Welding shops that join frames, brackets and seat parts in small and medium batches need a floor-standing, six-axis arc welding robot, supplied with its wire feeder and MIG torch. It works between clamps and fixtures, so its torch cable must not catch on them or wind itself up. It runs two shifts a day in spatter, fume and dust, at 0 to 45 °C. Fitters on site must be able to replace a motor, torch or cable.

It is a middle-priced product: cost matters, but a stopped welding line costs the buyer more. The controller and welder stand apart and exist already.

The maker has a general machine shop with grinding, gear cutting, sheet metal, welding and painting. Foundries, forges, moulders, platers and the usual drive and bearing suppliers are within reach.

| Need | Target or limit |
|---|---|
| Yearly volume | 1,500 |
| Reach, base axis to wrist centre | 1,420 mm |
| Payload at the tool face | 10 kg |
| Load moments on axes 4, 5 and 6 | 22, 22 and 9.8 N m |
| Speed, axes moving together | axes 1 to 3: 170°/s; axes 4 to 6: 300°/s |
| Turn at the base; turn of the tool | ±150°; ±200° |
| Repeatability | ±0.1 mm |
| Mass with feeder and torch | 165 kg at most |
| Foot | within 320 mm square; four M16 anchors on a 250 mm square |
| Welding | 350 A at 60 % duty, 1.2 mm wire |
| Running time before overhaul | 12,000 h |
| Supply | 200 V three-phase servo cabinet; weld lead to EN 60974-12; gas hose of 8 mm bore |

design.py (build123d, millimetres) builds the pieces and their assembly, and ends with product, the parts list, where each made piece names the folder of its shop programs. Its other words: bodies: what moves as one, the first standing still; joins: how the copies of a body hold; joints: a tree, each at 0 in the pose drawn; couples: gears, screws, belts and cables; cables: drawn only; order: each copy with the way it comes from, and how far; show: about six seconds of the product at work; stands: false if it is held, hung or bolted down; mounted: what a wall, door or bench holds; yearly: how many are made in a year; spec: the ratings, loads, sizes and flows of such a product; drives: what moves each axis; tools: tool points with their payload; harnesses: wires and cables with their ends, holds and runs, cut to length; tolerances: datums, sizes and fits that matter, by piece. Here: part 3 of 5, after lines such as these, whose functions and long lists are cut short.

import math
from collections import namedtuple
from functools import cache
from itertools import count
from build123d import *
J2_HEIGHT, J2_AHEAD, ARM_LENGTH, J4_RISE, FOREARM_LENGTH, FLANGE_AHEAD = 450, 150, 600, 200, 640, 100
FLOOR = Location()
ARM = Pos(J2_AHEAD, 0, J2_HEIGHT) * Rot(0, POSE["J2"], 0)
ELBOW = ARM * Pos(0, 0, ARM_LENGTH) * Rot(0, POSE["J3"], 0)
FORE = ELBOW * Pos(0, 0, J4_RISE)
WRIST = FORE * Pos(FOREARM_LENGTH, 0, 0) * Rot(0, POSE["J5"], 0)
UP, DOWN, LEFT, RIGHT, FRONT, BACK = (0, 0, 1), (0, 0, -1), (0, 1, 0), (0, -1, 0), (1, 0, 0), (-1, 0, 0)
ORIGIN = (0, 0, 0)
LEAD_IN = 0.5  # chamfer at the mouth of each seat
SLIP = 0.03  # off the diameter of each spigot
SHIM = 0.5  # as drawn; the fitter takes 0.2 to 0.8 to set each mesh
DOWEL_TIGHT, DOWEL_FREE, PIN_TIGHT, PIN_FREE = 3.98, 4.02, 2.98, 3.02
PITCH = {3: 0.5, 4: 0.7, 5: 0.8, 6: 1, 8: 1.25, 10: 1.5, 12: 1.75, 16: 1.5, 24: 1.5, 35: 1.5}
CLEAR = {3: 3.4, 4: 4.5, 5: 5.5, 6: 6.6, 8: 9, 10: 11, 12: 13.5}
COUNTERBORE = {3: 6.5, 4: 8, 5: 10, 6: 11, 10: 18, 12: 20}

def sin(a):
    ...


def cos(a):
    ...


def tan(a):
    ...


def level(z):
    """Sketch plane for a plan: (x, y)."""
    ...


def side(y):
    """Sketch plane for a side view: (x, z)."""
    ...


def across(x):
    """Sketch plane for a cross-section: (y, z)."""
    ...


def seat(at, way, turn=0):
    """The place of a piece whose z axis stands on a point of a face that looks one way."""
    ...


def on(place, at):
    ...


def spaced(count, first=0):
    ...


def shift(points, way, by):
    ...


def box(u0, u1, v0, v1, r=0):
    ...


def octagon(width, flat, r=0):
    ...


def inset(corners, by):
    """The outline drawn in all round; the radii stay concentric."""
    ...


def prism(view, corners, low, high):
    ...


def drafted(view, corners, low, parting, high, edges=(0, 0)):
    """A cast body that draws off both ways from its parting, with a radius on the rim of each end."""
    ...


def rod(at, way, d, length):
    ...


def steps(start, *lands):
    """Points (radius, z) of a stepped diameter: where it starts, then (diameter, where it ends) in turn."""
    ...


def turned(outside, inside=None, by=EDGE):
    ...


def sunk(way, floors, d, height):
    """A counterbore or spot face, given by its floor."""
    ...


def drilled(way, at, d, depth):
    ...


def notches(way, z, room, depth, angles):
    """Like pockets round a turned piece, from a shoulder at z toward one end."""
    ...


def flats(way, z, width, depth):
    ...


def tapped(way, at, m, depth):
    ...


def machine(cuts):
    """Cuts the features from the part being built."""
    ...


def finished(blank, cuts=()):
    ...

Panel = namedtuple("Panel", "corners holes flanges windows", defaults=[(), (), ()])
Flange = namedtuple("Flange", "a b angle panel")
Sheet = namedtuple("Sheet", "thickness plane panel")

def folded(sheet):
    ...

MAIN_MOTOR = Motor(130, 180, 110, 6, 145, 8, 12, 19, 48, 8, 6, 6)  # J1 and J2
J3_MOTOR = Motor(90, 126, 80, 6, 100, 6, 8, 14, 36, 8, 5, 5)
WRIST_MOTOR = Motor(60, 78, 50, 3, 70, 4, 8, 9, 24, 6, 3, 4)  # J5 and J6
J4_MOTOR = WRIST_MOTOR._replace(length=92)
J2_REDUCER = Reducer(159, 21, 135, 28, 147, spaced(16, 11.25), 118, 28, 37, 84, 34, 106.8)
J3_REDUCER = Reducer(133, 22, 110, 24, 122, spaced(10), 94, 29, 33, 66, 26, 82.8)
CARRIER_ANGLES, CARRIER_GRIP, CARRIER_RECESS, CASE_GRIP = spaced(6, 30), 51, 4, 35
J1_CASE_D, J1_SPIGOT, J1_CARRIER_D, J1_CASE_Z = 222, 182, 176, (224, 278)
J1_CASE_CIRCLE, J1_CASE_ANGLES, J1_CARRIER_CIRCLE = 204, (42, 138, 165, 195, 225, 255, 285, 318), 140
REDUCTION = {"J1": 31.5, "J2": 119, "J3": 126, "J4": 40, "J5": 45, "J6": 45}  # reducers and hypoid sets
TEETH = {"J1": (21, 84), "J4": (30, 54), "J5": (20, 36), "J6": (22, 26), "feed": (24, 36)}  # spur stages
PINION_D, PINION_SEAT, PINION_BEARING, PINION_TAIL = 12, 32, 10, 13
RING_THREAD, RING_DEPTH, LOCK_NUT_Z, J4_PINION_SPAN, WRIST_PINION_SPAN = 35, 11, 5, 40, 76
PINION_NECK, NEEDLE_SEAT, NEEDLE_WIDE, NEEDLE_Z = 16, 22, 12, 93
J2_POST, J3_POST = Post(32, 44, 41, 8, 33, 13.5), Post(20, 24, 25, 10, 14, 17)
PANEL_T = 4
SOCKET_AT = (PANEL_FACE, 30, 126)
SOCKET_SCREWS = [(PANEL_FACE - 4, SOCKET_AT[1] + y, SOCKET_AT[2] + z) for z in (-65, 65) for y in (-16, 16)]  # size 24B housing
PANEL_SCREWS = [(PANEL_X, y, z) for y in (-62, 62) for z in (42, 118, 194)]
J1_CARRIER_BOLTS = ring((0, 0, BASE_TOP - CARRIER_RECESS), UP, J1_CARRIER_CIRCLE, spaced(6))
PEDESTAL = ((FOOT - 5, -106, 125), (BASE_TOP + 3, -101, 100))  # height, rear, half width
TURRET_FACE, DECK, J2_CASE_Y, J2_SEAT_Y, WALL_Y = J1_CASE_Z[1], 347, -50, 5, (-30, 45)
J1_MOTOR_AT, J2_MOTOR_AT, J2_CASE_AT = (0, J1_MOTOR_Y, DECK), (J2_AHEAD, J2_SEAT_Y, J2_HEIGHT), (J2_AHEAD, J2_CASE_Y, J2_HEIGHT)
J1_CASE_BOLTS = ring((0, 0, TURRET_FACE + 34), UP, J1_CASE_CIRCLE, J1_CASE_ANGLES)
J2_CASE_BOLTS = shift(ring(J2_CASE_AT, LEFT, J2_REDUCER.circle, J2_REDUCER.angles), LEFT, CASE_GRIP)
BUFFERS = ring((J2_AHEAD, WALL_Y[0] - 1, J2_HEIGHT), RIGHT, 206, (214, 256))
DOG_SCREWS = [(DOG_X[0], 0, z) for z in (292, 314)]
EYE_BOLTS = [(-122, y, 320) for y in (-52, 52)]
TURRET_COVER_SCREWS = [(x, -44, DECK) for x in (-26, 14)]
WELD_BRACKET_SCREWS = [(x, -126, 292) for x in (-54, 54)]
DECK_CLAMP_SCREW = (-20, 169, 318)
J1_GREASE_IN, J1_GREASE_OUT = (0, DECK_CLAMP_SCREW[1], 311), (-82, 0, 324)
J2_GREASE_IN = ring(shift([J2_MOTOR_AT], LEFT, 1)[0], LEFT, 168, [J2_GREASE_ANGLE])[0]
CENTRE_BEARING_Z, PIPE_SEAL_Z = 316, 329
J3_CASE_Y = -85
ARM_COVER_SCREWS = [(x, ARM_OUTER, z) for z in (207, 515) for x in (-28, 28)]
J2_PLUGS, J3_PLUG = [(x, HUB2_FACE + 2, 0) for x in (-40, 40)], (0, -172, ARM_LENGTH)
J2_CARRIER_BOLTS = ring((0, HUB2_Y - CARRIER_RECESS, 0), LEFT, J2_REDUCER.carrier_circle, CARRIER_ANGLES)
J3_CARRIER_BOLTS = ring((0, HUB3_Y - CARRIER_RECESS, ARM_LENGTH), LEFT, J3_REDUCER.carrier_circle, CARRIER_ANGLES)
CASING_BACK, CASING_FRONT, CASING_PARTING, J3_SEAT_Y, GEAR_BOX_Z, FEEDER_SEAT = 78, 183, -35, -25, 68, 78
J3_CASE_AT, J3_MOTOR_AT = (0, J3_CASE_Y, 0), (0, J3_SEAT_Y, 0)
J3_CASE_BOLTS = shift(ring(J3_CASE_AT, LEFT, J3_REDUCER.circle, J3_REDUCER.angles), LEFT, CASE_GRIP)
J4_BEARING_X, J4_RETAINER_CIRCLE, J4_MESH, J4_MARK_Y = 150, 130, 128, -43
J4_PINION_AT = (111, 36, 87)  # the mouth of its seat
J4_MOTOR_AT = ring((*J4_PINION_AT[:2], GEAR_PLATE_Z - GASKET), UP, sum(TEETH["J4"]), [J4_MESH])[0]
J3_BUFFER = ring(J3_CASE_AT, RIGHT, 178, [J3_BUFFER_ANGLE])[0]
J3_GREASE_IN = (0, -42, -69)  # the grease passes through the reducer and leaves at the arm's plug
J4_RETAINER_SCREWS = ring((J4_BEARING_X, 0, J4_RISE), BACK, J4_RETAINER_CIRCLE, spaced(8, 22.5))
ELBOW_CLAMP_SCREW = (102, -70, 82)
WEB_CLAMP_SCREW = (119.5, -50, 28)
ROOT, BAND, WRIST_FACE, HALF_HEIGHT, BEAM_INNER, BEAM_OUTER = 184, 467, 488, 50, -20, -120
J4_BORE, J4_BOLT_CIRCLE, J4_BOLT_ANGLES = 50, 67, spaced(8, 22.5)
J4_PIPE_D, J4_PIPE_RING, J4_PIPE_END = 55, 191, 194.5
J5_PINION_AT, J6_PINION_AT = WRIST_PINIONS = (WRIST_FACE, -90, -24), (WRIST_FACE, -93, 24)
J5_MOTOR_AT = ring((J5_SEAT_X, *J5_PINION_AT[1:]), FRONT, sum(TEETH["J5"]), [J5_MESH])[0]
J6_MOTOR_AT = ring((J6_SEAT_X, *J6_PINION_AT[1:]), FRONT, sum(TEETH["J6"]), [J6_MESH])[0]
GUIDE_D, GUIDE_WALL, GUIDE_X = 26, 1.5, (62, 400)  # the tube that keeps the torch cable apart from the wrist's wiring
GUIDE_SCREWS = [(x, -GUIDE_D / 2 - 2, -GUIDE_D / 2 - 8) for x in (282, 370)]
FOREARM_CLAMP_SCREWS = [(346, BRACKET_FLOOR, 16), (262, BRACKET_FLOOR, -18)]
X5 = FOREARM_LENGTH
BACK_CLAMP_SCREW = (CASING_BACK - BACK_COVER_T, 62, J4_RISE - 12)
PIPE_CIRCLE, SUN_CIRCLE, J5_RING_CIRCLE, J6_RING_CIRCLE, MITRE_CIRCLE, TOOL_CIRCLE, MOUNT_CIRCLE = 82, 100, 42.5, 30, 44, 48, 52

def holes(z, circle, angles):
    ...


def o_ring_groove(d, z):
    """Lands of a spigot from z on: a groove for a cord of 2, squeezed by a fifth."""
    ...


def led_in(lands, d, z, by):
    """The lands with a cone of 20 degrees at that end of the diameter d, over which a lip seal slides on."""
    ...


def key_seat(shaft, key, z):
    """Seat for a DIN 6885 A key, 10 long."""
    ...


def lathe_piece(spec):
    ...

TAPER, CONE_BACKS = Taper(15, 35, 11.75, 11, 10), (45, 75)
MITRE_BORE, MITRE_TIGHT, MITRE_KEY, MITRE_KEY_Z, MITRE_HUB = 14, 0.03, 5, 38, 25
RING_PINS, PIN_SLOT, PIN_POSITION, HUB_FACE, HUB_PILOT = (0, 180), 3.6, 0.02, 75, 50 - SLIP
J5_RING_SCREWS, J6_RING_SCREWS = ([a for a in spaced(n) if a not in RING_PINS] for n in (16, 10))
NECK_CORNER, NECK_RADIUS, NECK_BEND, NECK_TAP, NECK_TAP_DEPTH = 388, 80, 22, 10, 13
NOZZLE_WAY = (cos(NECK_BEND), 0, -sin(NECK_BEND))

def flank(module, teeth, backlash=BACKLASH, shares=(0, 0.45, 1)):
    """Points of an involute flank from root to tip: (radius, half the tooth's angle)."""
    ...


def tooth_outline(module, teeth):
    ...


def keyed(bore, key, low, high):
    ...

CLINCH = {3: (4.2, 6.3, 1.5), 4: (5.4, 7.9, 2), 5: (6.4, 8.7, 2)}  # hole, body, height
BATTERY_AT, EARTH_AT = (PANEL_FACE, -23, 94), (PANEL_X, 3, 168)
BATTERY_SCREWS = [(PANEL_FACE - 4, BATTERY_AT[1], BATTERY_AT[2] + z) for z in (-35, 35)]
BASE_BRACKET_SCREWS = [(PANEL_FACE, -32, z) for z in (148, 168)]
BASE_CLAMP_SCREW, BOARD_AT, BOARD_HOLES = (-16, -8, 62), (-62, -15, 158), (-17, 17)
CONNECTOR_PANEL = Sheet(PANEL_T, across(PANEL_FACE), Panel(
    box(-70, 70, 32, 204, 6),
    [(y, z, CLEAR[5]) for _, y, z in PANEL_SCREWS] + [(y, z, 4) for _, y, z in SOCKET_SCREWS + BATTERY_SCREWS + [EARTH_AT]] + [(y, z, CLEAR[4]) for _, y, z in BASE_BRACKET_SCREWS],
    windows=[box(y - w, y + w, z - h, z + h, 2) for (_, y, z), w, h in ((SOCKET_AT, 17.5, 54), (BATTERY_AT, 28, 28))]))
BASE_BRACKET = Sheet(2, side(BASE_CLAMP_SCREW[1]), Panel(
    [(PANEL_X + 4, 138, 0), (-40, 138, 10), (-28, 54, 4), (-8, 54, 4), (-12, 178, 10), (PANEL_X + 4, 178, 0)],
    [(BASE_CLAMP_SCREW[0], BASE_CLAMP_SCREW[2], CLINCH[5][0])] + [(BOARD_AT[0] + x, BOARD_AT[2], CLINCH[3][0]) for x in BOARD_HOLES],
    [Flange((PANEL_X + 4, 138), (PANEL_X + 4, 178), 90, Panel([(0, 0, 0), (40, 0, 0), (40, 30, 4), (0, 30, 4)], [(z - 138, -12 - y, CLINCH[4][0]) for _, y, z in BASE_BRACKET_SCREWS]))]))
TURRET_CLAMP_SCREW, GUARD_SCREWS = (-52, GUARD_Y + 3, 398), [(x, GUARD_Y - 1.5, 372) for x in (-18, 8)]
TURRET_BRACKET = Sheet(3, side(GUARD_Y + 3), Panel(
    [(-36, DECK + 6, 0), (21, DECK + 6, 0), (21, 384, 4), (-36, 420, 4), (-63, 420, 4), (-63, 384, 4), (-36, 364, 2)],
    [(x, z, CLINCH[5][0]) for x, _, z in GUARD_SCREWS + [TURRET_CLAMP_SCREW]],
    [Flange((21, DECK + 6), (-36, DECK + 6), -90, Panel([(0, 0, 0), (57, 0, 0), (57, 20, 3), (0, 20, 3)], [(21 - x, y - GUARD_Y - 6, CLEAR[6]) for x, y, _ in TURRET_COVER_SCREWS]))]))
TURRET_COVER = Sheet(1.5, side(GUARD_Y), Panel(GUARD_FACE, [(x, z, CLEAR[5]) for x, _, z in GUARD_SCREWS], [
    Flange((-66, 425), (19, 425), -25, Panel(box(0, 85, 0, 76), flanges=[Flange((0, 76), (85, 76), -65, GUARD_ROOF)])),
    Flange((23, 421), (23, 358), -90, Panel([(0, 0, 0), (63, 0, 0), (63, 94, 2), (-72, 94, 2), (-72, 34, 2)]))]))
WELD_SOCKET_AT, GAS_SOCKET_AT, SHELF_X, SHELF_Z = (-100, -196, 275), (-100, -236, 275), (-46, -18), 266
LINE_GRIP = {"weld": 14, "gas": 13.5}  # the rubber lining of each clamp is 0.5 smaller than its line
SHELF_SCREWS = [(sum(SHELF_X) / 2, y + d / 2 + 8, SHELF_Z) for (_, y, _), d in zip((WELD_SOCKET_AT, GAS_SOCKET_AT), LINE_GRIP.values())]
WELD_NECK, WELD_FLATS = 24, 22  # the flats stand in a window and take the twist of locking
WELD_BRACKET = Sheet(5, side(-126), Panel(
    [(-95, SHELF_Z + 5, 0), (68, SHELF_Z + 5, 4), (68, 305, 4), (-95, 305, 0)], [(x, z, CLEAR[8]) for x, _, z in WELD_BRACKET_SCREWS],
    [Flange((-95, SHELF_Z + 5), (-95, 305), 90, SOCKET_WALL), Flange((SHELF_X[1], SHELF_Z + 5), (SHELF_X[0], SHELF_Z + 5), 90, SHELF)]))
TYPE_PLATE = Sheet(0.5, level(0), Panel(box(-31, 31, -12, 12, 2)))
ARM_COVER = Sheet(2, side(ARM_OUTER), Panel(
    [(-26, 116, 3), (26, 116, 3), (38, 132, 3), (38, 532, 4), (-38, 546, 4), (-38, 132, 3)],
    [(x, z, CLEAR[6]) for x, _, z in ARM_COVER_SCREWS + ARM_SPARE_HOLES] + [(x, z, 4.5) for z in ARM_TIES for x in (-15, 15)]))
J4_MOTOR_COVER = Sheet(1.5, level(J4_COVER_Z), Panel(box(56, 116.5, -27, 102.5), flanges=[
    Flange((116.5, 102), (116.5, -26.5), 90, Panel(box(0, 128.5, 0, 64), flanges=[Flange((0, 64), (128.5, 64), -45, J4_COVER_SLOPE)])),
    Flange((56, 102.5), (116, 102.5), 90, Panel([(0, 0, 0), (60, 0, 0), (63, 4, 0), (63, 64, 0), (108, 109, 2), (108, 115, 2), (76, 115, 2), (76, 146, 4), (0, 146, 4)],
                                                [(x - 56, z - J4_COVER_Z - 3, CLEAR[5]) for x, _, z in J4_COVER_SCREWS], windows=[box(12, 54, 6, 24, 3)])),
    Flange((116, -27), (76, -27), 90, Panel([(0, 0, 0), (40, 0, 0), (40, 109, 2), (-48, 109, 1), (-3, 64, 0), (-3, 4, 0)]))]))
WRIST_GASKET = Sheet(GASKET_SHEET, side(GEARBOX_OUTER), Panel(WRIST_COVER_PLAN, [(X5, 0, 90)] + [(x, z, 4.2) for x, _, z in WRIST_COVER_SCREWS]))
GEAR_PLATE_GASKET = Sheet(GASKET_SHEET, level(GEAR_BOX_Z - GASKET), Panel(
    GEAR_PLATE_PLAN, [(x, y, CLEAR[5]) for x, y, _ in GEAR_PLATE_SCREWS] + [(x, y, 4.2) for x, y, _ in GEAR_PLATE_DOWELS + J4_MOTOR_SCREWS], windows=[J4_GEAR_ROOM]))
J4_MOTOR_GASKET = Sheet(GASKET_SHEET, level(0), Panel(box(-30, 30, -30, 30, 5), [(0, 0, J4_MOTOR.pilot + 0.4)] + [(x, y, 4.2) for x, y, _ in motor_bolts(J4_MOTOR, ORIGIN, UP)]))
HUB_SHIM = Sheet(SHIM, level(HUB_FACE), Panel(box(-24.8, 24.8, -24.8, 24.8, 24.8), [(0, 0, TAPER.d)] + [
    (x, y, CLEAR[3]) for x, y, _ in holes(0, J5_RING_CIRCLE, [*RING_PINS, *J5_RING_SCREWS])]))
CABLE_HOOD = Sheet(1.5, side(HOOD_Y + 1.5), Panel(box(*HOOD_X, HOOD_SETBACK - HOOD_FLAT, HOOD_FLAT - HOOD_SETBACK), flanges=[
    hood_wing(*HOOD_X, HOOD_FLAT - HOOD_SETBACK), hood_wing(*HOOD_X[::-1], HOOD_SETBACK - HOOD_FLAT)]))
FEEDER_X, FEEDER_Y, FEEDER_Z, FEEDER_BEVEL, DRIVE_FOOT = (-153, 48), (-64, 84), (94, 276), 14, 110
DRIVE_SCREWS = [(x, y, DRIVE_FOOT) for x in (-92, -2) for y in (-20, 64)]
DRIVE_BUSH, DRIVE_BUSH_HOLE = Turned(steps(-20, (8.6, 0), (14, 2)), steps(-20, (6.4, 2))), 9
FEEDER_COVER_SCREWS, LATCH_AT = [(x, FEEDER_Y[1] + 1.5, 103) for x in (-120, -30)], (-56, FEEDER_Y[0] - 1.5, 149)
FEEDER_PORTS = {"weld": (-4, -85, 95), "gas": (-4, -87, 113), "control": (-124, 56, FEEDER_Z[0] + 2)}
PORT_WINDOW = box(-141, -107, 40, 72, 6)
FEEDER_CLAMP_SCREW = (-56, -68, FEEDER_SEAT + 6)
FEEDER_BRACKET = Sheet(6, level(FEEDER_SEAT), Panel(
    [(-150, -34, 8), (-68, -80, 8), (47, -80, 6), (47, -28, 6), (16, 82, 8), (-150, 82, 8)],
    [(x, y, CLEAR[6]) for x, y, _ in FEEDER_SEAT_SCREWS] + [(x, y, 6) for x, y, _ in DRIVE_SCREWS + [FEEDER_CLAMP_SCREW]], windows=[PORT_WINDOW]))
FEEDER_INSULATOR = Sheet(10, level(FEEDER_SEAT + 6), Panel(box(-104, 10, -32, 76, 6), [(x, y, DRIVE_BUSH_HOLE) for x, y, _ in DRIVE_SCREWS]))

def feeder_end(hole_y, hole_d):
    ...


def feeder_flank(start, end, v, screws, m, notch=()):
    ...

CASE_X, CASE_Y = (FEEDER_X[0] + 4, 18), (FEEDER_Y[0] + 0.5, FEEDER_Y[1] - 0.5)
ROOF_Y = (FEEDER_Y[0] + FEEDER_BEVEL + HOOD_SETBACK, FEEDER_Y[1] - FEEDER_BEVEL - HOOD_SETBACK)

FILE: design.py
FEEDER_CASE = Sheet(1.5, level(FEEDER_Z[0]), Panel(box(*CASE_X, *CASE_Y), [(x, y, DRIVE_BUSH_HOLE) for x, y, _ in DRIVE_SCREWS], [
    Flange((CASE_X[0], CASE_Y[0]), (CASE_X[0], CASE_Y[1]), 90, feeder_end(-CASE_Y[0], 16)),
    Flange((CASE_X[1], CASE_Y[1]), (CASE_X[1], CASE_Y[0]), 90, feeder_end(CASE_Y[1], 34))], [PORT_WINDOW]))
TERMINAL_NOTCH = [(-6, FEEDER_Z[0]), (-6, 126), (14, 126), (14, FEEDER_Z[0])]
FEEDER_COVER = Sheet(1.5, level(FEEDER_Z[1]), Panel(box(*FEEDER_X, *ROOF_Y), flanges=[
    feeder_flank(*FEEDER_X, ROOF_Y[1], FEEDER_COVER_SCREWS, 4), feeder_flank(*FEEDER_X[::-1], ROOF_Y[0], [LATCH_AT], 5, TERMINAL_NOTCH)]))


def make_wrist_gasket():
    return folded(WRIST_GASKET)


def make_gear_plate_gasket():
    return folded(GEAR_PLATE_GASKET)


def make_j4_motor_gasket():
    return folded(J4_MOTOR_GASKET)


def make_hub_shim():
    return folded(HUB_SHIM)


def make_connector_panel():
    return folded(CONNECTOR_PANEL)


def make_base_bracket():
    return folded(BASE_BRACKET)


def make_turret_bracket():
    return folded(TURRET_BRACKET)


def make_turret_cover():
    return folded(TURRET_COVER)


def make_weld_bracket():
    return folded(WELD_BRACKET)


def make_arm_cover():
    return folded(ARM_COVER)


def make_type_plate():
    return folded(TYPE_PLATE)


def make_j4_motor_cover():
    return folded(J4_MOTOR_COVER)


def make_cable_hood():
    return folded(CABLE_HOOD)


def make_feeder_bracket():
    return folded(FEEDER_BRACKET)


def make_feeder_insulator():
    return folded(FEEDER_INSULATOR)


def make_drive_bush():
    return lathe_piece(DRIVE_BUSH)


def make_feeder_case():
    return folded(FEEDER_CASE)


def make_feeder_cover():
    return folded(FEEDER_COVER)


BOARD_SIZE = (44, 34, 1.6)


def make_battery_board():
    with BuildPart() as board:
        with BuildSketch():
            Rectangle(*BOARD_SIZE[:2])
            with Locations([(x, 0) for x in BOARD_HOLES]):
                Circle(1.6, mode=Mode.SUBTRACT)
        extrude(amount=BOARD_SIZE[2])
    return board.part


# ---------------------------------------------------------------- servo motors
# The flange face is z = 0, the shaft points along +z and the sockets lie toward +x.
def is_small(motor):
    return motor.width == WRIST_MOTOR.width


def power_socket(motor):
    if motor == J4_MOTOR:
        return motor.width / 2 + 9, 0, -60
    return (motor.width / 2 + 5, 0, -36) if motor == WRIST_MOTOR else (motor.width / 2 + 14, 0, 28 - motor.length)


def coder_socket(motor):
    if motor == J4_MOTOR:
        return motor.width / 2 + 2, 0, -motor.length - 11
    return (motor.width / 2 - 1, 0, -motor.length - 12) if motor == WRIST_MOTOR else (48, 0, -motor.length - 22)


BRAKE_SOCKET = (MAIN_MOTOR.width / 2 + 11, 0, -46)


def motor_case(motor):
    w, back = motor.width, -motor.length
    with BuildPart() as case:
        add(prism(level, octagon(w, 0.78 * w, 3), -motor.flange, 0))
        add(prism(level, octagon(w, 0.38 * w, 2), back, -motor.flange))
        add(turned(steps(0, *(() if is_small(motor) else o_ring_groove(motor.pilot, 1.6)), (motor.pilot - SLIP, motor.pilot_depth))))
        x, _, z = power_socket(motor)
        if motor == WRIST_MOTOR:
            add(prism(level, box(x - 6, x + 4.5, -7, 7, 1), z, z + 14))
        for at in {MAIN_MOTOR: [BRAKE_SOCKET], J4_MOTOR: [(x, 0, z)]}.get(motor, []):  # sealed M12 socket
            add(prism(across, box(-10, 10, at[2] - 10, at[2] + 10, 2), w / 2 - 1, w / 2 + 3))
            add(rod(at, BACK, 12, 10))
        if not is_small(motor):
            add(prism(across, box(-17, 17, z - 17, z + 17, 3), w / 2 - 1, w / 2 + 5))
            add(rod((x, 0, z), BACK, 24, 12))
            for seam in (-30, back + 50):  # between end shield, stator and brake
                add(prism(level, box(-w, w, -w, w), seam, seam + 1), mode=Mode.SUBTRACT)
                add(prism(level, inset(octagon(w, 0.38 * w, 2), 0.6), seam, seam + 1))
            machine([drilled(UP, holes(0, motor.circle, spaced(4, 45)), CLEAR[motor.bolt], motor.flange)])
        add(turned(steps(back, (motor.shaft + 5.2, back + 6), (0.7 * w, back + 16), (0.5 * w + 1, -14), (motor.shaft + 5.2, 8)), by=0), mode=Mode.SUBTRACT)
        for at in holes(0, motor.circle, spaced(4, 45)) * is_small(motor):
            add(rod(at, DOWN, motor.bolt, motor.flange), mode=Mode.SUBTRACT)
    return case.part


def motor_rotor(motor):
    """Shaft with its key, magnet drum and brake disc."""
    w, back, journal = motor.width, -motor.length, motor.shaft + 5
    with BuildPart() as rotor:
        add(turned(steps(back + 1, (journal, back + 6.3), (0.7 * w - 3, back + 15.7), (journal, back + 26), (0.5 * w, -14.3), (journal, motor.collar), (motor.shaft, motor.shaft_length))))
        add(prism(level, box(0, motor.shaft / 2 + 0.4 * motor.key, -motor.key / 2, motor.key / 2), motor.collar + 2, motor.shaft_length - 2))
        machine([tapped(UP, [(0, 0, motor.shaft_length)], motor.end_screw, 13)])
    return rotor.part


def pulse_coder(motor):
    w, back = motor.width, -motor.length
    x, _, z = coder_socket(motor)
    with BuildPart() as cap:
        if is_small(motor):
            add(drafted(level, octagon(50, 22, 3), back - 22, back, back, (2, 0)))
            add(prism(level, box(x - 6, x + 3.5, -8, 8, 1), z, z + 10) if motor == WRIST_MOTOR else rod((x, 0, z), BACK, 8, 9))
        else:
            add(drafted(level, octagon(w, 0.38 * w, 3), back - 8, back, back, (2, 0)))
            add(drafted(level, box(-40, 40, -40, 40, 9), back - 15, back - 6, back - 6, (2, 0)) if w > 100 else rod((0, 0, back), DOWN, 70, 10))
            add(drafted(level, octagon(82, 38, 5), back - 38, back - 6, back - 6, (3, 0)))
            add(rod((x, 0, z), BACK, 18, 12))
        if motor == J3_MOTOR:
            add(prism(level, box(-24, -8, -28, 28, 5), back - 39, back - 37.4), mode=Mode.SUBTRACT)  # recess for the label
        for at in (holes(back - 8, 120, spaced(4, 18)) + holes(back - 15, 94, spaced(4, 45))) * (w > 100):  # the screws of cover and cap
            with Locations(seat(at, DOWN)):
                add(turned(steps(-1, (7, 3))))
                add(hex_socket(3, 3, 2), mode=Mode.SUBTRACT)
        add(rod((0, 0, back), DOWN, 0.6 * min(w, 100), 16), mode=Mode.SUBTRACT)
    return cap.part


def motor_threads(motor):
    return [female(motor.bolt, at, DOWN, motor.flange) for at in holes(0, motor.circle, spaced(4, 45))]


def shaft_thread(motor):
    return [female(motor.end_screw, (0, 0, motor.shaft_length), DOWN, 13)]


def female(m, at, way, depth):
    return {"male": False, "d": m, "pitch": PITCH[m], "from": at, "to": shift([at], way, depth)[0]}


def male(m, length):
    return [{**female(m, ORIGIN, DOWN, length), "male": True}]


def make_j4_motor():
    return finished(motor_case(J4_MOTOR), [drilled(UP, holes(0, J4_MOTOR.circle, spaced(4, 45)), CLEAR[4], J4_MOTOR.flange)])


# ---------------------------------------------------------------- cycloidal reducers, hypoid sets and mitre gears
def races(d, low, high):
    """A diameter with the rows of two angular-contact main bearings."""
    return [(d / 2 + out, z + dz) for z in (low + 7, high - 7) for out, dz in ((0, -4), (3, 0), (0, 4))]


def reducer_case(unit):
    bore, low, high = unit.carrier + 0.4, -unit.flange, unit.spigot_depth
    body = turned(steps(low, (unit.d, 0), *o_ring_groove(unit.spigot, 3), (unit.spigot - SLIP, high)), [(bore / 2, low), *races(bore, low, high), (bore / 2, high)])
    return finished(body, [tapped(UP, holes(0, unit.circle, unit.angles), 6, 16)])


def reducer_carrier(unit):
    r, bolts = (unit.carrier - SLIP) / 2, holes(CARRIER_GRIP - unit.out, unit.carrier_circle, CARRIER_ANGLES)
    body = turned([(r, -unit.out), *races(2 * r, -unit.flange, unit.spigot_depth), (r, unit.back)], steps(-unit.out, (unit.gear + 2, unit.back)))
    with BuildPart() as carrier:
        add(body)
        with Locations((0, 0, -unit.out)):
            add(plain_ring(unit.face_ring - 0.8, unit.face_ring + 4.8, 1.6), mode=Mode.SUBTRACT)  # O-ring groove
        machine([sunk(UP, bolts, 17, 16), drilled(UP, bolts, CLEAR[10], CARRIER_GRIP)])
    return carrier.part


INPUT_TIP = 72


def input_gear(unit, motor):
    with BuildPart() as gear:
        add(turned(steps(motor.collar, (unit.gear, 54))))
        extrude(level(54) * tooth_outline(unit.gear / 22, 12), amount=INPUT_TIP - 54, dir=UP)
        add(turned(steps(0, (motor.shaft, motor.shaft_length + 1), (CLEAR[motor.end_screw], INPUT_TIP)), by=0), mode=Mode.SUBTRACT)
        add(keyed(motor.shaft, motor.key, 0, motor.shaft_length), mode=Mode.SUBTRACT)
    return gear.part


def make_j1_reducer_case():
    bore, (low, high) = J1_CARRIER_D - 9.6, J1_CASE_Z
    body = turned(steps(low, (J1_CASE_D, high), *o_ring_groove(J1_SPIGOT, high + 2.5), (J1_SPIGOT - SLIP, high + 8)), [(bore / 2, low), *races(bore, low, high), (bore / 2, high + 8)])
    return finished(body, [tapped(UP, holes(high, J1_CASE_CIRCLE, J1_CASE_ANGLES), 10, 20)])


def make_j1_reducer_carrier():
    inner, bolts = J1_CARRIER_D - 10, holes(268, J1_CARRIER_CIRCLE, spaced(6))
    body = turned([*steps(211, (J1_CARRIER_D - SLIP, 223)), (inner / 2, 223), *races(inner, *J1_CASE_Z), (inner / 2, 284)], steps(211, (65, 219), (61, 262), (80, 284)))
    return finished(body, [sunk(UP, bolts, COUNTERBORE[12], 16), drilled(UP, bolts, CLEAR[12], 57), tapped(DOWN, holes(211, PIPE_CIRCLE, spaced(4, 45)), 4, 8)])


def make_j1_reducer_sun():
    body = turned(steps(262.3, (78, 286), (112, 298), (70 - SLIP, 302)), steps(262.3, (64, 302)))
    return finished(body, [tapped(UP, holes(298, SUN_CIRCLE, spaced(6)), 5, 12)])


def hypoid_ring(outside, inside, face, teeth, *cuts):
    """A ring gear with its spiral teeth sunk in the face at that z."""
    r = max(radius for radius, _ in outside)
    with BuildPart() as gear:
        add(turned(outside, inside))
        with Locations((0, 0, face)), PolarLocations(0.86 * r, teeth):
            Box(0.45 * r, 0.045 * r, 0.11 * r, rotation=(0, 0, 30), mode=Mode.SUBTRACT)
        machine(cuts)
    return gear.part


def pin_slots(circle, floor, depth):
    """Radial slots through a ring gear's web, which bear on its two pins with their flanks."""
    return notches(UP, floor, box((circle - PIN_SLOT) / 2, (circle + PIN_SLOT) / 2, -PIN_FREE / 2, PIN_FREE / 2, PIN_FREE / 2), depth, RING_PINS)


def make_j4_ring_gear():
    return hypoid_ring(steps(120, (130, 136), (92, J4_BEARING_X - SHIM)), steps(120, (96, 126), (J4_PIPE_D, 144 - SHIM), (80, J4_BEARING_X - SHIM)), 120, REDUCTION["J4"],
                       drilled(UP, holes(144, J4_BOLT_CIRCLE, J4_BOLT_ANGLES), CLEAR[6], 18))


def make_j5_ring_gear():
    return hypoid_ring(steps(71 + SHIM, (57, 78), (80, 84)), steps(71 + SHIM, (50, HUB_FACE + SHIM), (33, 80), (56, 84)), 84, REDUCTION["J5"],
                       drilled(UP, holes(80, J5_RING_CIRCLE, J5_RING_SCREWS), CLEAR[3], 5), *pin_slots(J5_RING_CIRCLE, HUB_FACE, 5))


def make_j6_ring_gear():
    return hypoid_ring(steps(99, (80, 105)), steps(99, (56, 101), (16, 105)), 99, REDUCTION["J6"],
                       drilled(UP, holes(105, J6_RING_CIRCLE, J6_RING_SCREWS), CLEAR[4], 4), *pin_slots(J6_RING_CIRCLE, 101, 4))


PINION_KEY, PINION_THREAD = -7, (LOCK_NUT_Z + 0.2, RING_DEPTH + 2)


def hypoid_pinion(span, *head):
    shaft = turned([*steps(-PINION_TAIL, (10, PINION_THREAD[0]), (PINION_D, span - SHIM), (18, span + 9)), *head])
    return finished(shaft, [key_seat(10, 3, PINION_KEY), tapped(DOWN, [(0, 0, -PINION_TAIL)], 4, 10)])


MITRE_MODULE, MITRE_TEETH, MITRE_TOE, MITRE_BACKLASH = 2, 33, 0.83, 0.01


def mitre_gear(hub, inside):
    """A straight mitre gear with the apex of its cones at the origin."""
    r = MITRE_MODULE * MITRE_TEETH / 2
    on_cone = lambda height, f: ((r + height * cos(45)) * f, (r - height * sin(45)) * f)
    points = flank(MITRE_MODULE, MITRE_TEETH / cos(45), MITRE_BACKLASH, (0, 0.15, 0.35, 0.55, 0.8, 1))
    points.append((points[-1][0] + 0.5, points[-1][1] / 2))
    wall = [(*on_cone(radius - r / cos(45), 1), 180 / MITRE_TEETH - a / cos(45)) for radius, a in points]
    middle = on_cone(0, 1)[0]
    corners = [Vector(x * cos(a), way * x * sin(a), z) for way in (1, -1) for x, z, a in wall[::way]]
    corners = [p * (2 * middle / (p.X + p.Z)) for p in corners]
    gap = Solid.make_loft([Wire.make_polygon([p * f for p in corners]) for f in (MITRE_TOE - 0.03, 1.03)], ruled=True)
    with BuildPart() as gear:
        with BuildSketch(Plane.XZ):
            Polygon(on_cone(-4, MITRE_TOE), on_cone(MITRE_MODULE, MITRE_TOE), on_cone(MITRE_MODULE, 1), on_cone(-6, 1), *hub, *inside[::-1], align=None)
        revolve(axis=Axis.Z)
        add([Rot(0, 0, a) * gap for a in spaced(MITRE_TEETH, 180 / MITRE_TEETH)], mode=Mode.SUBTRACT)
    return gear.part


MITRE_PULLER = holes(30, 34, (90, 270))  # threads that draw the pinion off again


def make_mitre_pinion():
    """Its ground hub is the track of the seal between the wrist's oil and the mitre gears' grease."""
    back = CONE_BACKS[0] - SHIM
    with BuildPart() as gear:
        add(mitre_gear(led_in(steps(38, (MITRE_HUB, back)), MITRE_HUB, back, 0.4), steps(28, (MITRE_BORE, back))))
        add(keyed(MITRE_BORE, MITRE_KEY, 28, back), mode=Mode.SUBTRACT)
        machine([sunk(DOWN, [(0, 0, 30)], 44, 2), tapped(DOWN, MITRE_PULLER, 5, 8)])
    return gear.part


def make_mitre_ring():
    bolts = holes(32, MITRE_CIRCLE, spaced(8))
    return finished(mitre_gear([(28, 40), (28, 60)], steps(32, (38, 54), (50, 60))), [sunk(DOWN, bolts, 5.8, 5), drilled(DOWN, bolts, CLEAR[3], 22)])


# ---------------------------------------------------------------- wire drive
ROLL_SPAN, DRIVE_X = 48, -50
ROLLS = [(DRIVE_X + x, 12, J4_RISE + z * TEETH["feed"][1] / 2) for z in (-1, 1) for x in (-ROLL_SPAN / 2, ROLL_SPAN / 2)]
FEED_PINION_AT = (DRIVE_X, 12, ROLLS[0][2] - math.sqrt((sum(TEETH["feed"]) / 2) ** 2 - (ROLL_SPAN / 2) ** 2))
OUTLET_AT = (16, 0, J4_RISE)


def make_wire_drive():
    with BuildPart() as drive:
        add(prism(level, box(-144, 12, *FEEDER_Y, 4), FEEDER_Z[0] + 1.5, DRIVE_FOOT))  # insulating foot
        add(prism(side, box(-112, 12, DRIVE_FOOT - 1, 246, 1), 12, 24))  # feed plate
        add(rod(shift([FEED_PINION_AT], LEFT, 12)[0], LEFT, 64, 56))  # gear motor
        add(prism(level, box(-142, -108, -20, 72, 4), DRIVE_FOOT, 150))  # gas valve and control socket
        add(prism(across, [(-94, 86, 5), (-66, 86, 2), (-66, 96, 0), (-40, 96, 0), (-40, 124, 5), (-94, 124, 5)], FEEDER_PORTS["weld"][0], 12))  # terminal block for weld current and gas
        add(prism(side, box(LATCH_AT[0] - 12, LATCH_AT[0] + 12, DRIVE_FOOT - 6, LATCH_AT[2] + 12, 4), FEEDER_Y[0], FEEDER_Y[0] + 16))  # post for the cover's latch
        for low, high in ((-140, -97), (-3, OUTLET_AT[0])):  # inlet guide and torch block
            add(prism(across, box(-13, 13, J4_RISE - 13, J4_RISE + 13, 6), low, high))
        for at in ROLLS:
            with Locations(seat(at, RIGHT)):
                add(turned(steps(-1, (11.95, 20), (18, 23))))
        add(rod((-145, 0, J4_RISE), FRONT, 2, 170), mode=Mode.SUBTRACT)
        add(rod(FEED_PINION_AT, LEFT, 10.1, 30), mode=Mode.SUBTRACT)
        add(rod(shift([FEED_PINION_AT], LEFT, 19.8)[0], LEFT, 40, 30.4), mode=Mode.SUBTRACT)
        machine([drilled(UP, DRIVE_SCREWS, DRIVE_BUSH_HOLE, 15), tapped(LEFT, shift(FEEDER_COVER_SCREWS, RIGHT, 1.5), 4, 10), tapped(RIGHT, shift([LATCH_AT], LEFT, 1.5), 5, 12)])
    return drive.part


def make_feed_pinion():
    with BuildPart() as pinion:
        add(turned(steps(-50, (38, -20), (10, 1))))
        extrude(level(0.5) * tooth_outline(1, TEETH["feed"][0]), amount=6, dir=UP)
    return pinion.part


def wire_roll(groove):
    with BuildPart() as roll:
        extrude(level(0.2) * tooth_outline(1, TEETH["feed"][1]), amount=6.8, dir=UP)
        add(turned([(15, 7), (15, 8), (17.9, 8), (17.9, 11.3), (17.9 - groove, 12), (17.9, 12.7), (17.9, 19.8)]))
        add(rod(ORIGIN, UP, 12, 20), mode=Mode.SUBTRACT)
    return roll.part


# ---------------------------------------------------------------- standard parts
SHIMS = {15: 21, 26: 31.8, 50: 56, 80: 99}  # bore, outside
CAP_HEAD = {3: (5.5, 2.5), 4: (7, 3), 5: (8.5, 4), 6: (10, 5), 8: (13, 6), 10: (16, 8), 12: (18, 10)}  # head, key


def hex_socket(top, key, depth):
    with BuildPart() as socket:
        with BuildSketch(level(top)):
            RegularPolygon(key / 2, 6, major_radius=False)
        extrude(amount=-depth)
    return socket.part


def headed(m, length, head, key, depth):
    with BuildPart() as screw:
        add(turned([(0.39 * m, -length), (m / 2, 0.11 * m - length), (m / 2, 0), *head], by=0))
        add(hex_socket(head[-1][1] if head else 0, key, depth), mode=Mode.SUBTRACT)
    return screw.part


def cap_screw(m, length):
    head, key = CAP_HEAD[m]
    return headed(m, length, [(head / 2, 0), (head / 2, 0.9 * m), (head / 2 - 0.09 * m, m)], key, 0.55 * m)


def button_screw(m, length):
    return headed(m, length, [(0.95 * m, 0), (0.95 * m, 0.08 * m), (0.86 * m, 0.22 * m), (0.39 * m, 0.55 * m)], 0.6 * m, 0.33 * m)


def plain_ring(bore, d, thick):
    return turned(steps(0, (d, thick)), steps(0, (bore, thick)), by=0)


def clinch_nut(m):
    hole, body, height = CLINCH[m]
    return turned(steps(-0.9, (hole, 0), (body, height)), steps(-0.9, (m, height)), by=0)


def thin_nut(m, width, height):
    with BuildPart() as nut:
        add(hex_socket(height, width, height))
        add(turned([(width / 2, 0), (0.6 * width, 1.4), (0.6 * width, height - 1.4), (width / 2, height)], steps(0, (m, height)), by=0), mode=Mode.INTERSECT)
    return nut.part


def edge_bush(bore):
    """Lines the mouth of a pipe, which is z = 0."""
    return turned(steps(-8, (bore + 0.4, 0), (bore + 6, 2)), [(bore / 2 - 1.5, -8), (bore / 2 - 1.5, 0.5), (bore / 2, 2)])


def make_torch_cable_end():
    with BuildPart() as plug:
        add(turned(steps(-12, (16, 0), (18, 14), (22, 36))))
        add(hex_socket(14, 19, 14))
        add(turned(steps(-12, (8, 15), (17, 36)), by=0), mode=Mode.SUBTRACT)
    return plug.part


def ball_ring(bore, d, wide, outer):
    return turned(steps(0, (d, wide)), steps(0, (bore + 0.36 * (d - bore), wide)), 0.3) if outer else plain_ring(bore, bore + 0.32 * (d - bore), wide)


def roller_ring(bore, d, wide, outer):
    """One ring of a slim bearing; the row of rollers is a ridge on the inner ring."""
    r, h = (bore + d) / 4 + (0.2 if outer else -0.2), 0.27 * wide
    track = [(r, 0), (r, wide / 2 - h), (r + h, wide / 2), (r, wide / 2 + h), (r, wide)]
    return turned(steps(0, (d, wide)), track, 0.3) if outer else turned(track, steps(0, (bore, wide)), 0.3)


def taper_ring(outer):
    """One ring of a 30202; z = 0 is the back of the cup, and the rollers are one with the cone."""
    track = lambda z, gap: (13.6 + z * tan(13) - gap, z)
    if outer:
        return turned(steps(0, (TAPER.d, TAPER.cup)), [track(0, 0), track(TAPER.cup, 0)], 0.3)
    front = TAPER.wide - TAPER.cone
    return turned([*steps(front, (21, 2)), track(2, 0.1), track(9.5, 0.1), *steps(9.5, (25, TAPER.wide))], steps(front, (TAPER.bore, TAPER.wide)), 0.3)


def make_needle_cup():
    lip = PINION_NECK + 1
    return turned(steps(0, (NEEDLE_SEAT, NEEDLE_WIDE)), steps(0, (lip, 1), (NEEDLE_SEAT - 2, NEEDLE_WIDE - 1), (lip, NEEDLE_WIDE)))

def make_needles():
    """The caged needles, as one ring."""
    return turned(steps(1.2, (NEEDLE_SEAT - 2.1, NEEDLE_WIDE - 1.2)), steps(1.2, (PINION_NECK, NEEDLE_WIDE - 1.2)))


def lip_seal(shaft, d, wide):
    """The air side is z = 0."""
    section = [(0.3, 0), (0.93, 0), (1, 0.1), (1, 0.9), (0.93, 1), (0.74, 1), (0.74, 0.28), (0.4, 0.28), (0.46, 0.9), (0.25, 0.95), (0, 0.72), (0.25, 0.28)]
    with BuildPart() as seal:
        with BuildSketch(Plane.XZ):
            Polygon(*[(shaft / 2 + a * (d - shaft) / 2, b * wide) for a, b in section], align=None)
        revolve(axis=Axis.Z)
    return seal.part


def o_ring(bore, cord):
    with BuildPart() as seal:
        Torus((bore + cord) / 2, cord / 2)
    return seal.part


def parallel_key(key):
    with BuildPart() as bar:
        with BuildSketch():
            SlotOverall(10, key)
        extrude(amount=key)
        chamfer(bar.faces().sort_by(Axis.Z)[0].edges() + bar.faces().sort_by(Axis.Z)[-1].edges(), 0.2)
    return bar.part


CLIP_BAND, CLIP_WIDE = 2, 15


def clip_eye(bundle):
    return (bundle / 2 + 8, 0, bundle / 2 + CLIP_BAND)


def p_clip(bundle, m):
    """The screw stands at the origin, and the bundle runs along y."""
    x, _, z = clip_eye(bundle)
    with BuildPart() as clip:
        add(prism(level, [(-7, -CLIP_WIDE / 2, 5), (x, -CLIP_WIDE / 2, 0), (x, CLIP_WIDE / 2, 0), (-7, CLIP_WIDE / 2, 5)], 0, CLIP_BAND - 0.2))
        with Locations(seat((x, -CLIP_WIDE / 2, z), LEFT)):
            add(plain_ring(bundle, bundle + 2 * CLIP_BAND - 0.2, CLIP_WIDE))
        add(rod(ORIGIN, UP, m + 0.4, CLIP_BAND), mode=Mode.SUBTRACT)
    return clip.part


LINE_EYES = {"weld": ((17, 0, 10), LINE_GRIP["weld"]), "gas": ((24, 0, 27), LINE_GRIP["gas"])}


def make_line_clamp():
    with BuildPart() as clamp:
        add(prism(level, box(-8, 17, -10, 10, 2), 0, 3))
        for (x, _, z), _ in LINE_EYES.values():
            add(rod((x, -10, z), LEFT, 19.8, 20))
        for (x, _, z), d in LINE_EYES.values():
            add(rod((x, -10, z), LEFT, d, 20), mode=Mode.SUBTRACT)
        add(rod(ORIGIN, UP, CLEAR[6], 3), mode=Mode.SUBTRACT)
    return clamp.part


# The weld input is a twist-lock coupling to EN 60974-12: its 13 pin stands back in an insulating shroud, which also lines the bracket's hole
# and covers the cable's barrel. z = 0 is the inner face of the bracket.
WELD_BARREL = 40
WELD_CONTACT = steps(-36, (13, -11), (20, -7), (17, WELD_BARREL))


def make_weld_socket():
    with BuildPart() as contact:
        add(turned(WELD_CONTACT))
        add(rod((0, 0, -31), FRONT, 5, 8.5))  # the cam that locks the lead's socket
    return contact.part


def make_weld_shroud():
    wall = -WELD_BRACKET.thickness
    with BuildPart() as shroud:
        add(turned(steps(-44, (36, wall), (WELD_NECK, 10), (21.5, WELD_BARREL + 6)), steps(-44, (30, -14), (13, -11), (20, -7), (17, WELD_BARREL + 6))))
        machine(flats(UP, wall, WELD_FLATS, 16))
    return shroud.part


def make_cover_latch():
    with BuildPart() as latch:
        add(turned(steps(-8, (5, 0), (26, 5))))
        add(drafted(level, box(-10, 42, -9, 9, 6), 1, 1, 8, (0, 2)))
    return latch.part


def make_eye_bolt():
    with BuildPart() as bolt:
        add(turned([(5, -17), (5, 0), (12.5, 0), (12.5, 3.6), (3, 8)]))
        with Locations(Location((0, 0, 22.5), (90, 0, 0))):
            Torus(17.5, 5)
    return bolt.part


def make_sight_glass():
    with BuildPart() as glass:
        add(turned(steps(-6, (16, 0), (21, 3))))
        add(rod((0, 0, 2), UP, 13, 1), mode=Mode.SUBTRACT)
    return glass.part


# The main socket's frame has six places for snap-in inserts (Han-Modular sizes). Motor power lies at the top, beside the frame's earth terminal,
# and feedback at the bottom; the brakes' insert parts the two. z = 0 is the panel's face, and +y points down.
Insert = namedtuple("Insert", "places rows cavity volts amps mm2 grams")
INSERTS = {"Power insert": Insert(1, (4,), 5.5, 830, 40, 6, 24), "Motor insert": Insert(2, (5, 5, 5, 5), 4, 500, 16, 4, 48),
           "Brake insert": Insert(1, (6, 5, 6), 3, 160, 10, 2.5, 22), "Feedback insert": Insert(1, (9, 9, 9, 9), 2, 32, 4, 0.5, 20)}
FRAME = {"J1 insert": "Power insert", "J2 insert": "Power insert", "motor insert": "Motor insert", "brake insert": "Brake insert", "feedback insert": "Feedback insert"}
FRAME_PLACES, FRAME_Z, FRAME_EARTH_Y = 6, (-12, 17), -48.5
INSERT_PITCH, INSERT_WIDE, INSERT_Z, INSERT_PLAY, INSERT_BARB = 14.7, 29.4, (-16, 24), 0.1, 0.4


def insert_y(name):
    taken, k = [INSERTS[piece].places for piece in FRAME.values()], list(FRAME).index(name)
    return (sum(taken[:k]) + taken[k] / 2 - FRAME_PLACES / 2) * INSERT_PITCH


def modular_insert(insert):
    """Its lugs seat on the frame's face, and its barbs catch behind the frame."""
    u, v = INSERT_WIDE / 2, (insert.places * INSERT_PITCH - INSERT_PLAY) / 2
    barb, catch = u + INSERT_PLAY + INSERT_BARB, FRAME_Z[0] - 0.2
    with BuildPart() as body:
        add(prism(level, box(-u, u, -v, v, 1), *INSERT_Z))
        chamfer(body.faces().sort_by(Axis.Z)[0].edges(), LEAD_IN)
        add(prism(level, box(-u - 2, u + 2, -3, 3), FRAME_Z[1], FRAME_Z[1] + 3))
        add(prism(side, [(-u, catch - 2, 0), (u, catch - 2, 0), (barb, catch, 0), (-barb, catch, 0)], -3, 3))
        with BuildSketch(level(INSERT_Z[1])):
            for row, ways in enumerate(insert.rows):
                with Locations((0, (2 * v - 2) * ((row + 0.5) / len(insert.rows) - 0.5))):
                    with GridLocations((2 * u - 2) / max(insert.rows), 0, ways, 1):
                        Circle(insert.cavity / 2)
        extrude(amount=FRAME_Z[1] - INSERT_Z[1], mode=Mode.SUBTRACT)
    return body.part


def make_main_socket():
    u, v = INSERT_WIDE / 2 + INSERT_PLAY, (FRAME_PLACES * INSERT_PITCH + INSERT_PLAY) / 2
    with BuildPart() as socket:
        add(prism(level, box(-21.5, 21.5, -70, 70, 4), 0, 4))
        add(prism(level, box(-21, 21, -59.5, 59.5, 5), 4, 29))
        add(prism(level, box(-17, 17, -53, 53, 2), FRAME_Z[0], 0))
        add(prism(level, box(-17, 17, -55.5, 55.5, 2), FRAME_Z[1], 29), mode=Mode.SUBTRACT)
        add(prism(level, box(-u, u, -v, v), *FRAME_Z), mode=Mode.SUBTRACT)
        for way in (-1, 1):  # locking levers
            add(prism(across, [(way * 53.5, 14, 2), (way * 70.5, 30, 2), (way * 67.5, 42, 2), (way * 57.5, 27, 2)], -10, 10))
        machine([drilled(UP, [(y - SOCKET_AT[1], z - SOCKET_AT[2], 4) for _, y, z in SOCKET_SCREWS], CLEAR[4], 4)])
    return socket.part


def make_battery_box():
    with BuildPart() as case:
        add(prism(level, box(-30, 30, -41, 41, 6), 0, 4))
        add(drafted(level, box(-28, 28, -28, 28, 8), 4, 4, 16, (0, 3)))
        add(prism(level, box(-27.5, 27.5, -27.5, 27.5, 8), -48, 0))
        machine([drilled(UP, [(0, v, 4) for v in (-35, 35)], CLEAR[4], 4)])
    return case.part


# ---------------------------------------------------------------- places
def meshing(driver, way, driven, teeth, turn=None):
    """Turns of two spur gears on parallel axes at which their teeth interleave."""
    x, y, _ = on(seat(driver, way).inverse(), driven)
    toward = math.degrees(math.atan2(y, x))
    turn = toward if turn is None else turn
    return turn, toward + 180 + 180 / teeth[1] - (turn - toward) * teeth[0] / teeth[1]


J1_TURNS = meshing(J1_MOTOR_AT, DOWN, ORIGIN, TEETH["J1"])
J4_TURNS = meshing(J4_MOTOR_AT, UP, J4_PINION_AT, TEETH["J4"])
J5_TURNS = meshing(J5_MOTOR_AT, FRONT, J5_PINION_AT, TEETH["J5"])
J6_TURNS = meshing(J6_MOTOR_AT, FRONT, J6_PINION_AT, TEETH["J6"])
ROLL_TURNS = [meshing(FEED_PINION_AT, RIGHT, at, TEETH["feed"], 0)[1] for at in ROLLS[:2]]
ROLL_TURNS += [meshing(low, RIGHT, high, TEETH["feed"][1:] * 2, turn)[1] for low, high, turn in zip(ROLLS, ROLLS[2:], ROLL_TURNS)]
ROLL_PLACES = [ELBOW * seat(at, RIGHT, turn) for at, turn in zip(ROLLS, ROLL_TURNS)]

MOTOR = {"J1": seat(J1_MOTOR_AT, DOWN, 180), "J2": seat(J2_MOTOR_AT, RIGHT, -90), "J3": ELBOW * seat(J3_MOTOR_AT, RIGHT, 180),
         "J4": ELBOW * seat(J4_MOTOR_AT, UP, -90), "J5": FORE * seat(J5_MOTOR_AT, FRONT, 90), "J6": FORE * seat(J6_MOTOR_AT, FRONT, -90)}
ROTOR = {**MOTOR, "J1": seat(J1_MOTOR_AT, DOWN, J1_TURNS[0]), "J4": ELBOW * seat(J4_MOTOR_AT, UP, J4_TURNS[0]),
         "J5": FORE * seat(J5_MOTOR_AT, FRONT, J5_TURNS[0]), "J6": FORE * seat(J6_MOTOR_AT, FRONT, J6_TURNS[0])}
PINION = {"J4": ELBOW * seat(J4_PINION_AT, UP, J4_TURNS[1]), "J5": FORE * seat(J5_PINION_AT, FRONT, J5_TURNS[1]), "J6": FORE * seat(J6_PINION_AT, FRONT, J6_TURNS[1] + 180)}
OVER, SPACERS = Rot(180, 0, 0), Pos(0, 0, RING_DEPTH + PINION_BEARING)
SUN = Rot(0, 0, -J1_TURNS[1])
J2_AXIS, J3_AXIS = seat(J2_CASE_AT, LEFT), ELBOW * seat(J3_CASE_AT, LEFT)
J2_OUTPUT, J3_OUTPUT = ARM * seat((0, J2_CASE_Y, 0), LEFT), ARM * seat((0, J3_CASE_Y, ARM_LENGTH), LEFT)
J4_AXIS, J5_AXIS, J5_OUTPUT, J6_AXIS = FORE * seat(ORIGIN, FRONT), FORE * seat((X5, 0, 0), RIGHT), WRIST * seat(ORIGIN, RIGHT), WRIST * seat(ORIGIN, FRONT)
LONG_SHAFT = PINION["J6"] * Pos(0, 0, -WRIST_FACE)
NOZZLE = WRIST * seat((NECK_CORNER, 0, 0), NOZZLE_WAY)
BOARD, MAIN_SOCKET = seat(BOARD_AT, RIGHT), seat(SOCKET_AT, BACK)
BASE_FLANK = seat((0, PEDESTAL[0][2], PEDESTAL[0][0]), (0, PEDESTAL[1][0] - PEDESTAL[0][0], PEDESTAL[0][2] - PEDESTAL[1][2]))
J2_STOPS, J3_STOP = [seat(at, RIGHT) for at in BUFFERS], ELBOW * seat(J3_BUFFER, RIGHT)
Clip = namedtuple("Clip", "place bundle body")
WIRE_CLIPS = {"base": Clip(seat(BASE_CLAMP_SCREW, LEFT), 16, "base"), "turret": Clip(seat(TURRET_CLAMP_SCREW, LEFT, -90), 27, "turret"),
              "deck": Clip(seat(DECK_CLAMP_SCREW, LEFT, -90), 14, "turret"), "elbow": Clip(ELBOW * seat(ELBOW_CLAMP_SCREW, RIGHT, 45), 27, "elbow"),
              "web": Clip(ELBOW * seat(WEB_CLAMP_SCREW, FRONT, 195), 19, "elbow"), "back": Clip(ELBOW * seat(BACK_CLAMP_SCREW, BACK, -90), 14, "elbow"),
              "forearm": Clip(FORE * seat(FOREARM_CLAMP_SCREWS[0], RIGHT, 90), 8, "forearm"), "J6": Clip(FORE * seat(FOREARM_CLAMP_SCREWS[1], RIGHT, -90), 5, "forearm")}
CLIPS = WIRE_CLIPS | {f"guide {k}": Clip(FORE * seat(at, LEFT, -90), GUIDE_D, "forearm") for k, at in enumerate(GUIDE_SCREWS, 1)}
CLIPS |= {name: Clip(seat(at, UP, -90), d, "turret") for (name, d), at in zip(LINE_GRIP.items(), SHELF_SCREWS)}
LINE_CLAMPS = [ARM * seat((x, y - 2, z), RIGHT, 180) for x, y, z in ARM_COVER_SCREWS[::2]]
FEEDER_CLAMP = ELBOW * seat(FEEDER_CLAMP_SCREW, UP, -90)

# Standard parts come in lots: what they are for, the piece, the body that carries them and their places.
Lot = namedtuple("Lot", "piece body places")


def lot(piece, body, frame, points=(ORIGIN,), way=UP):
    return Lot(piece, body, [frame * seat(at, way) for at in points])


def axial(*heights):
    return [(0, 0, z) for z in heights]


def bearings(name, piece, housing, shaft, frame, *heights):
    return {f"{name} {k} {part}": lot(f"{piece} {part} ring", body, frame, axial(z)) for k, z in enumerate(heights, 1) for part, body in (("outer", housing), ("inner", shaft))}


def keys(key, body, frame, shaft, *heights):
    return Lot(f"Key {key}", body, [frame * seat((shaft / 2 - 0.6 * key, 0, z), FRONT, 90) for z in heights])


def shaft_end(name, body, frame, z, way=UP):
    return {f"{name} washer": lot("Washer M4", body, frame, axial(z), way), f"{name} screw": lot("Button screw M4x8", body, frame, axial(z + 2 * way[2]), way)}


def pinion_lots(axis, bearing, housing, span):
    frame, shaft = PINION[axis], f"{axis} pinion"
    return {**bearings(f"{shaft} bearing", bearing, housing, shaft, frame, span - SHIM - PINION_BEARING, RING_DEPTH),
            f"{shaft} shim": lot("Shim 26", housing, frame, axial(span - SHIM)), f"{shaft} nut": lot("Thin nut M12", shaft, frame, axial(RING_DEPTH), DOWN)}


LOTS = {
    "stop dog": lot("Screw M8x40", "turret", FLOOR, DOG_SCREWS, BACK),
    "panel": lot("Screw M5x12", "base", FLOOR, shift(PANEL_SCREWS, BACK, PANEL_T), BACK),
    "socket": lot("Screw M4x8", "base", FLOOR, SOCKET_SCREWS + BATTERY_SCREWS + BASE_BRACKET_SCREWS, BACK),
    **{name: lot(piece, "base", MAIN_SOCKET, [(0, insert_y(name), 0)]) for name, piece in FRAME.items()},
    "earth washer": lot("Lock washer M4", "base", FLOOR, shift([EARTH_AT], FRONT, 0.8), FRONT),
    "earth": lot("Screw M4x6", "base", FLOOR, shift([EARTH_AT], FRONT, 1.7), FRONT),
    "base clip nut": lot("Clinch nut M5", "base", FLOOR, shift([BASE_CLAMP_SCREW], RIGHT, 2), RIGHT),
    "base bracket nuts": lot("Clinch nut M4", "base", FLOOR, shift(BASE_BRACKET_SCREWS, FRONT, PANEL_T + 2), FRONT),
    "board nuts": lot("Clinch nut M3", "base", BOARD, [(x, 0, -7) for x in BOARD_HOLES], DOWN),
    "board spacers": lot("Board spacer", "base", BOARD, [(x, 0, -5) for x in BOARD_HOLES]),
    "board": lot("Screw M3x10", "base", BOARD, [(x, 0, BOARD_SIZE[2]) for x in BOARD_HOLES]),
    "pipe": lot("Screw M4x10", "base", FLOOR, holes(207, PIPE_CIRCLE, spaced(4, 45)), DOWN),
    "pipe ring": lot("O-ring 61", "base", FLOOR, axial(214.9)),
    "pipe bush": lot("Edge bush 53", "base", FLOOR, axial(352)),
    "J1 case ring": lot("O-ring 178", "turret", FLOOR, axial(TURRET_FACE + 3.9)),
    "J1 carrier": lot("Screw M12x80", "base", FLOOR, shift(J1_CARRIER_BOLTS, UP, 57)),
    "centre gear": lot("Screw M5x16", "J1 sun", SUN, holes(305, SUN_CIRCLE, spaced(6))),
    **bearings("centre bearing", "Bearing 6816", "turret", "J1 sun", FLOOR, CENTRE_BEARING_Z),
    "pipe seal": lot("Lip seal 60", "turret", FLOOR, axial(PIPE_SEAL_Z + 8), DOWN),
    "J1 case": lot("Screw M10x50", "turret", FLOOR, J1_CASE_BOLTS),
    "J1 pinion washer": lot("Washer M6", "J1 rotor", ROTOR["J1"], axial(49)),
    "J1 pinion screw": lot("Screw M6x12", "J1 rotor", ROTOR["J1"], axial(51)),
    **{f"{axis} motor ring": lot("O-ring 106", "turret", MOTOR[axis], axial(3)) for axis in ("J1", "J2")},
    **{f"{axis} motor": lot("Screw M8x25", "turret", MOTOR[axis], holes(-MAIN_MOTOR.flange, MAIN_MOTOR.circle, spaced(4, 45)), DOWN) for axis in ("J1", "J2")},
    "eye bolts": lot("Eye bolt", "turret", FLOOR, EYE_BOLTS),
    "J1 grease in": lot("Grease plug", "turret", FLOOR, [J1_GREASE_IN], LEFT),
    "J1 grease out": lot("Grease plug", "turret", FLOOR, [J1_GREASE_OUT]),
    "J2 grease in": lot("Grease plug", "turret", FLOOR, [J2_GREASE_IN], LEFT),
    "J3 grease in": lot("Grease plug", "elbow", ELBOW, [J3_GREASE_IN], DOWN),
    "turret cover nuts": lot("Clinch nut M5", "turret", FLOOR, shift(GUARD_SCREWS, LEFT, 4.5), LEFT),
    "turret clip nut": lot("Clinch nut M5", "turret", FLOOR, shift([TURRET_CLAMP_SCREW], RIGHT, 3), RIGHT),
    "weld socket nut": lot("Lock nut M24", "turret", FLOOR, [WELD_SOCKET_AT], FRONT),
    "gas socket nut": lot("Thin nut M16", "turret", FLOOR, shift([GAS_SOCKET_AT], BACK, WELD_BRACKET.thickness), BACK),
    "turret bracket": lot("Screw M6x12", "turret", FLOOR, shift(TURRET_COVER_SCREWS, UP, 3)),
    "turret cover": lot("Screw M5x8", "turret", FLOOR, GUARD_SCREWS, RIGHT),
    "weld bracket": lot("Screw M8x16", "turret", FLOOR, shift(WELD_BRACKET_SCREWS, RIGHT, WELD_BRACKET.thickness), RIGHT),
    "J2 stops": lot("Screw M8x90", "turret", FLOOR, shift(BUFFERS, RIGHT, J2_POST.screw_seat), RIGHT),
    "J3 stop": lot("Screw M10x55", "elbow", ELBOW, shift([J3_BUFFER], RIGHT, J3_POST.screw_seat), RIGHT),
    "J2 case ring": lot("O-ring 131", "turret", J2_AXIS, axial(4.4)),
    "J2 case": lot("Screw M6x50", "turret", FLOOR, J2_CASE_BOLTS, LEFT),
    "J2 draw bolt": lot("Screw M6x35", "J2 rotor", ROTOR["J2"], axial(INPUT_TIP)),
    "J2 carrier ring": lot("O-ring 106", "arm", J2_OUTPUT, axial(0.8 - J2_REDUCER.out)),
    "J3 carrier ring": lot("O-ring 82", "arm", J3_OUTPUT, axial(0.8 - J3_REDUCER.out)),
    "carriers": lot("Screw M10x70", "arm", ARM, shift(J2_CARRIER_BOLTS + J3_CARRIER_BOLTS, LEFT, CARRIER_GRIP), LEFT),
    "grease plugs": lot("Grease plug", "arm", ARM, J2_PLUGS + [J3_PLUG], RIGHT),
    "arm cover": lot("Screw M6x12", "arm", ARM, shift(ARM_COVER_SCREWS[1::2], RIGHT, 2), RIGHT),
    "line clamps": Lot("Line clamp", "arm", LINE_CLAMPS),
    "line clamp screws": lot("Screw M6x16", "arm", ARM, shift(ARM_COVER_SCREWS[::2], RIGHT, 5), RIGHT),
    "feeder clamp": Lot("Line clamp", "elbow", [FEEDER_CLAMP]),
    "feeder clamp screw": lot("Screw M6x12", "elbow", FEEDER_CLAMP, axial(3)),
    "J3 case ring": lot("O-ring 106", "elbow", J3_AXIS, axial(4.4)),
    "J3 case": lot("Screw M6x50", "elbow", ELBOW, J3_CASE_BOLTS, LEFT),
    "J3 draw bolt": lot("Screw M5x45", "J3 rotor", ROTOR["J3"], axial(INPUT_TIP)),
    "J3 motor ring": lot("O-ring 76", "elbow", MOTOR["J3"], axial(3)),
    "J3 motor": lot("Screw M6x20", "elbow", MOTOR["J3"], holes(-J3_MOTOR.flange, J3_MOTOR.circle, spaced(4, 45)), DOWN),
    **bearings("J4 bearing", "Crossed roller 80", "elbow", "forearm", J4_AXIS, J4_BEARING_X),
    "J4 retainer": lot("Screw M5x16", "elbow", ELBOW, shift(J4_RETAINER_SCREWS, BACK, 6), BACK),
    "J4 front seal": lot("Lip seal 90", "elbow", J4_AXIS, axial(CASING_FRONT - 0.5), DOWN),
    "J4 back seal": lot("Lip seal 55", "elbow", J4_AXIS, axial(CASING_BACK - 8)),
    "J4 shim": lot("Shim 80", "forearm", J4_AXIS, axial(J4_BEARING_X - SHIM)),
    "J4 pipe ring": lot("O-ring 52", "forearm", J4_AXIS, axial(J4_PIPE_RING)),
    "forearm": lot("Screw M6x80", "forearm", J4_AXIS, holes(120, J4_BOLT_CIRCLE, J4_BOLT_ANGLES), DOWN),
    **pinion_lots("J4", "Bearing 7201", "elbow", J4_PINION_SPAN),
    **shaft_end("J4 gear", "J4 pinion", PINION["J4"], -14, DOWN), **shaft_end("J5 gear", "J5 pinion", PINION["J5"], -14, DOWN),
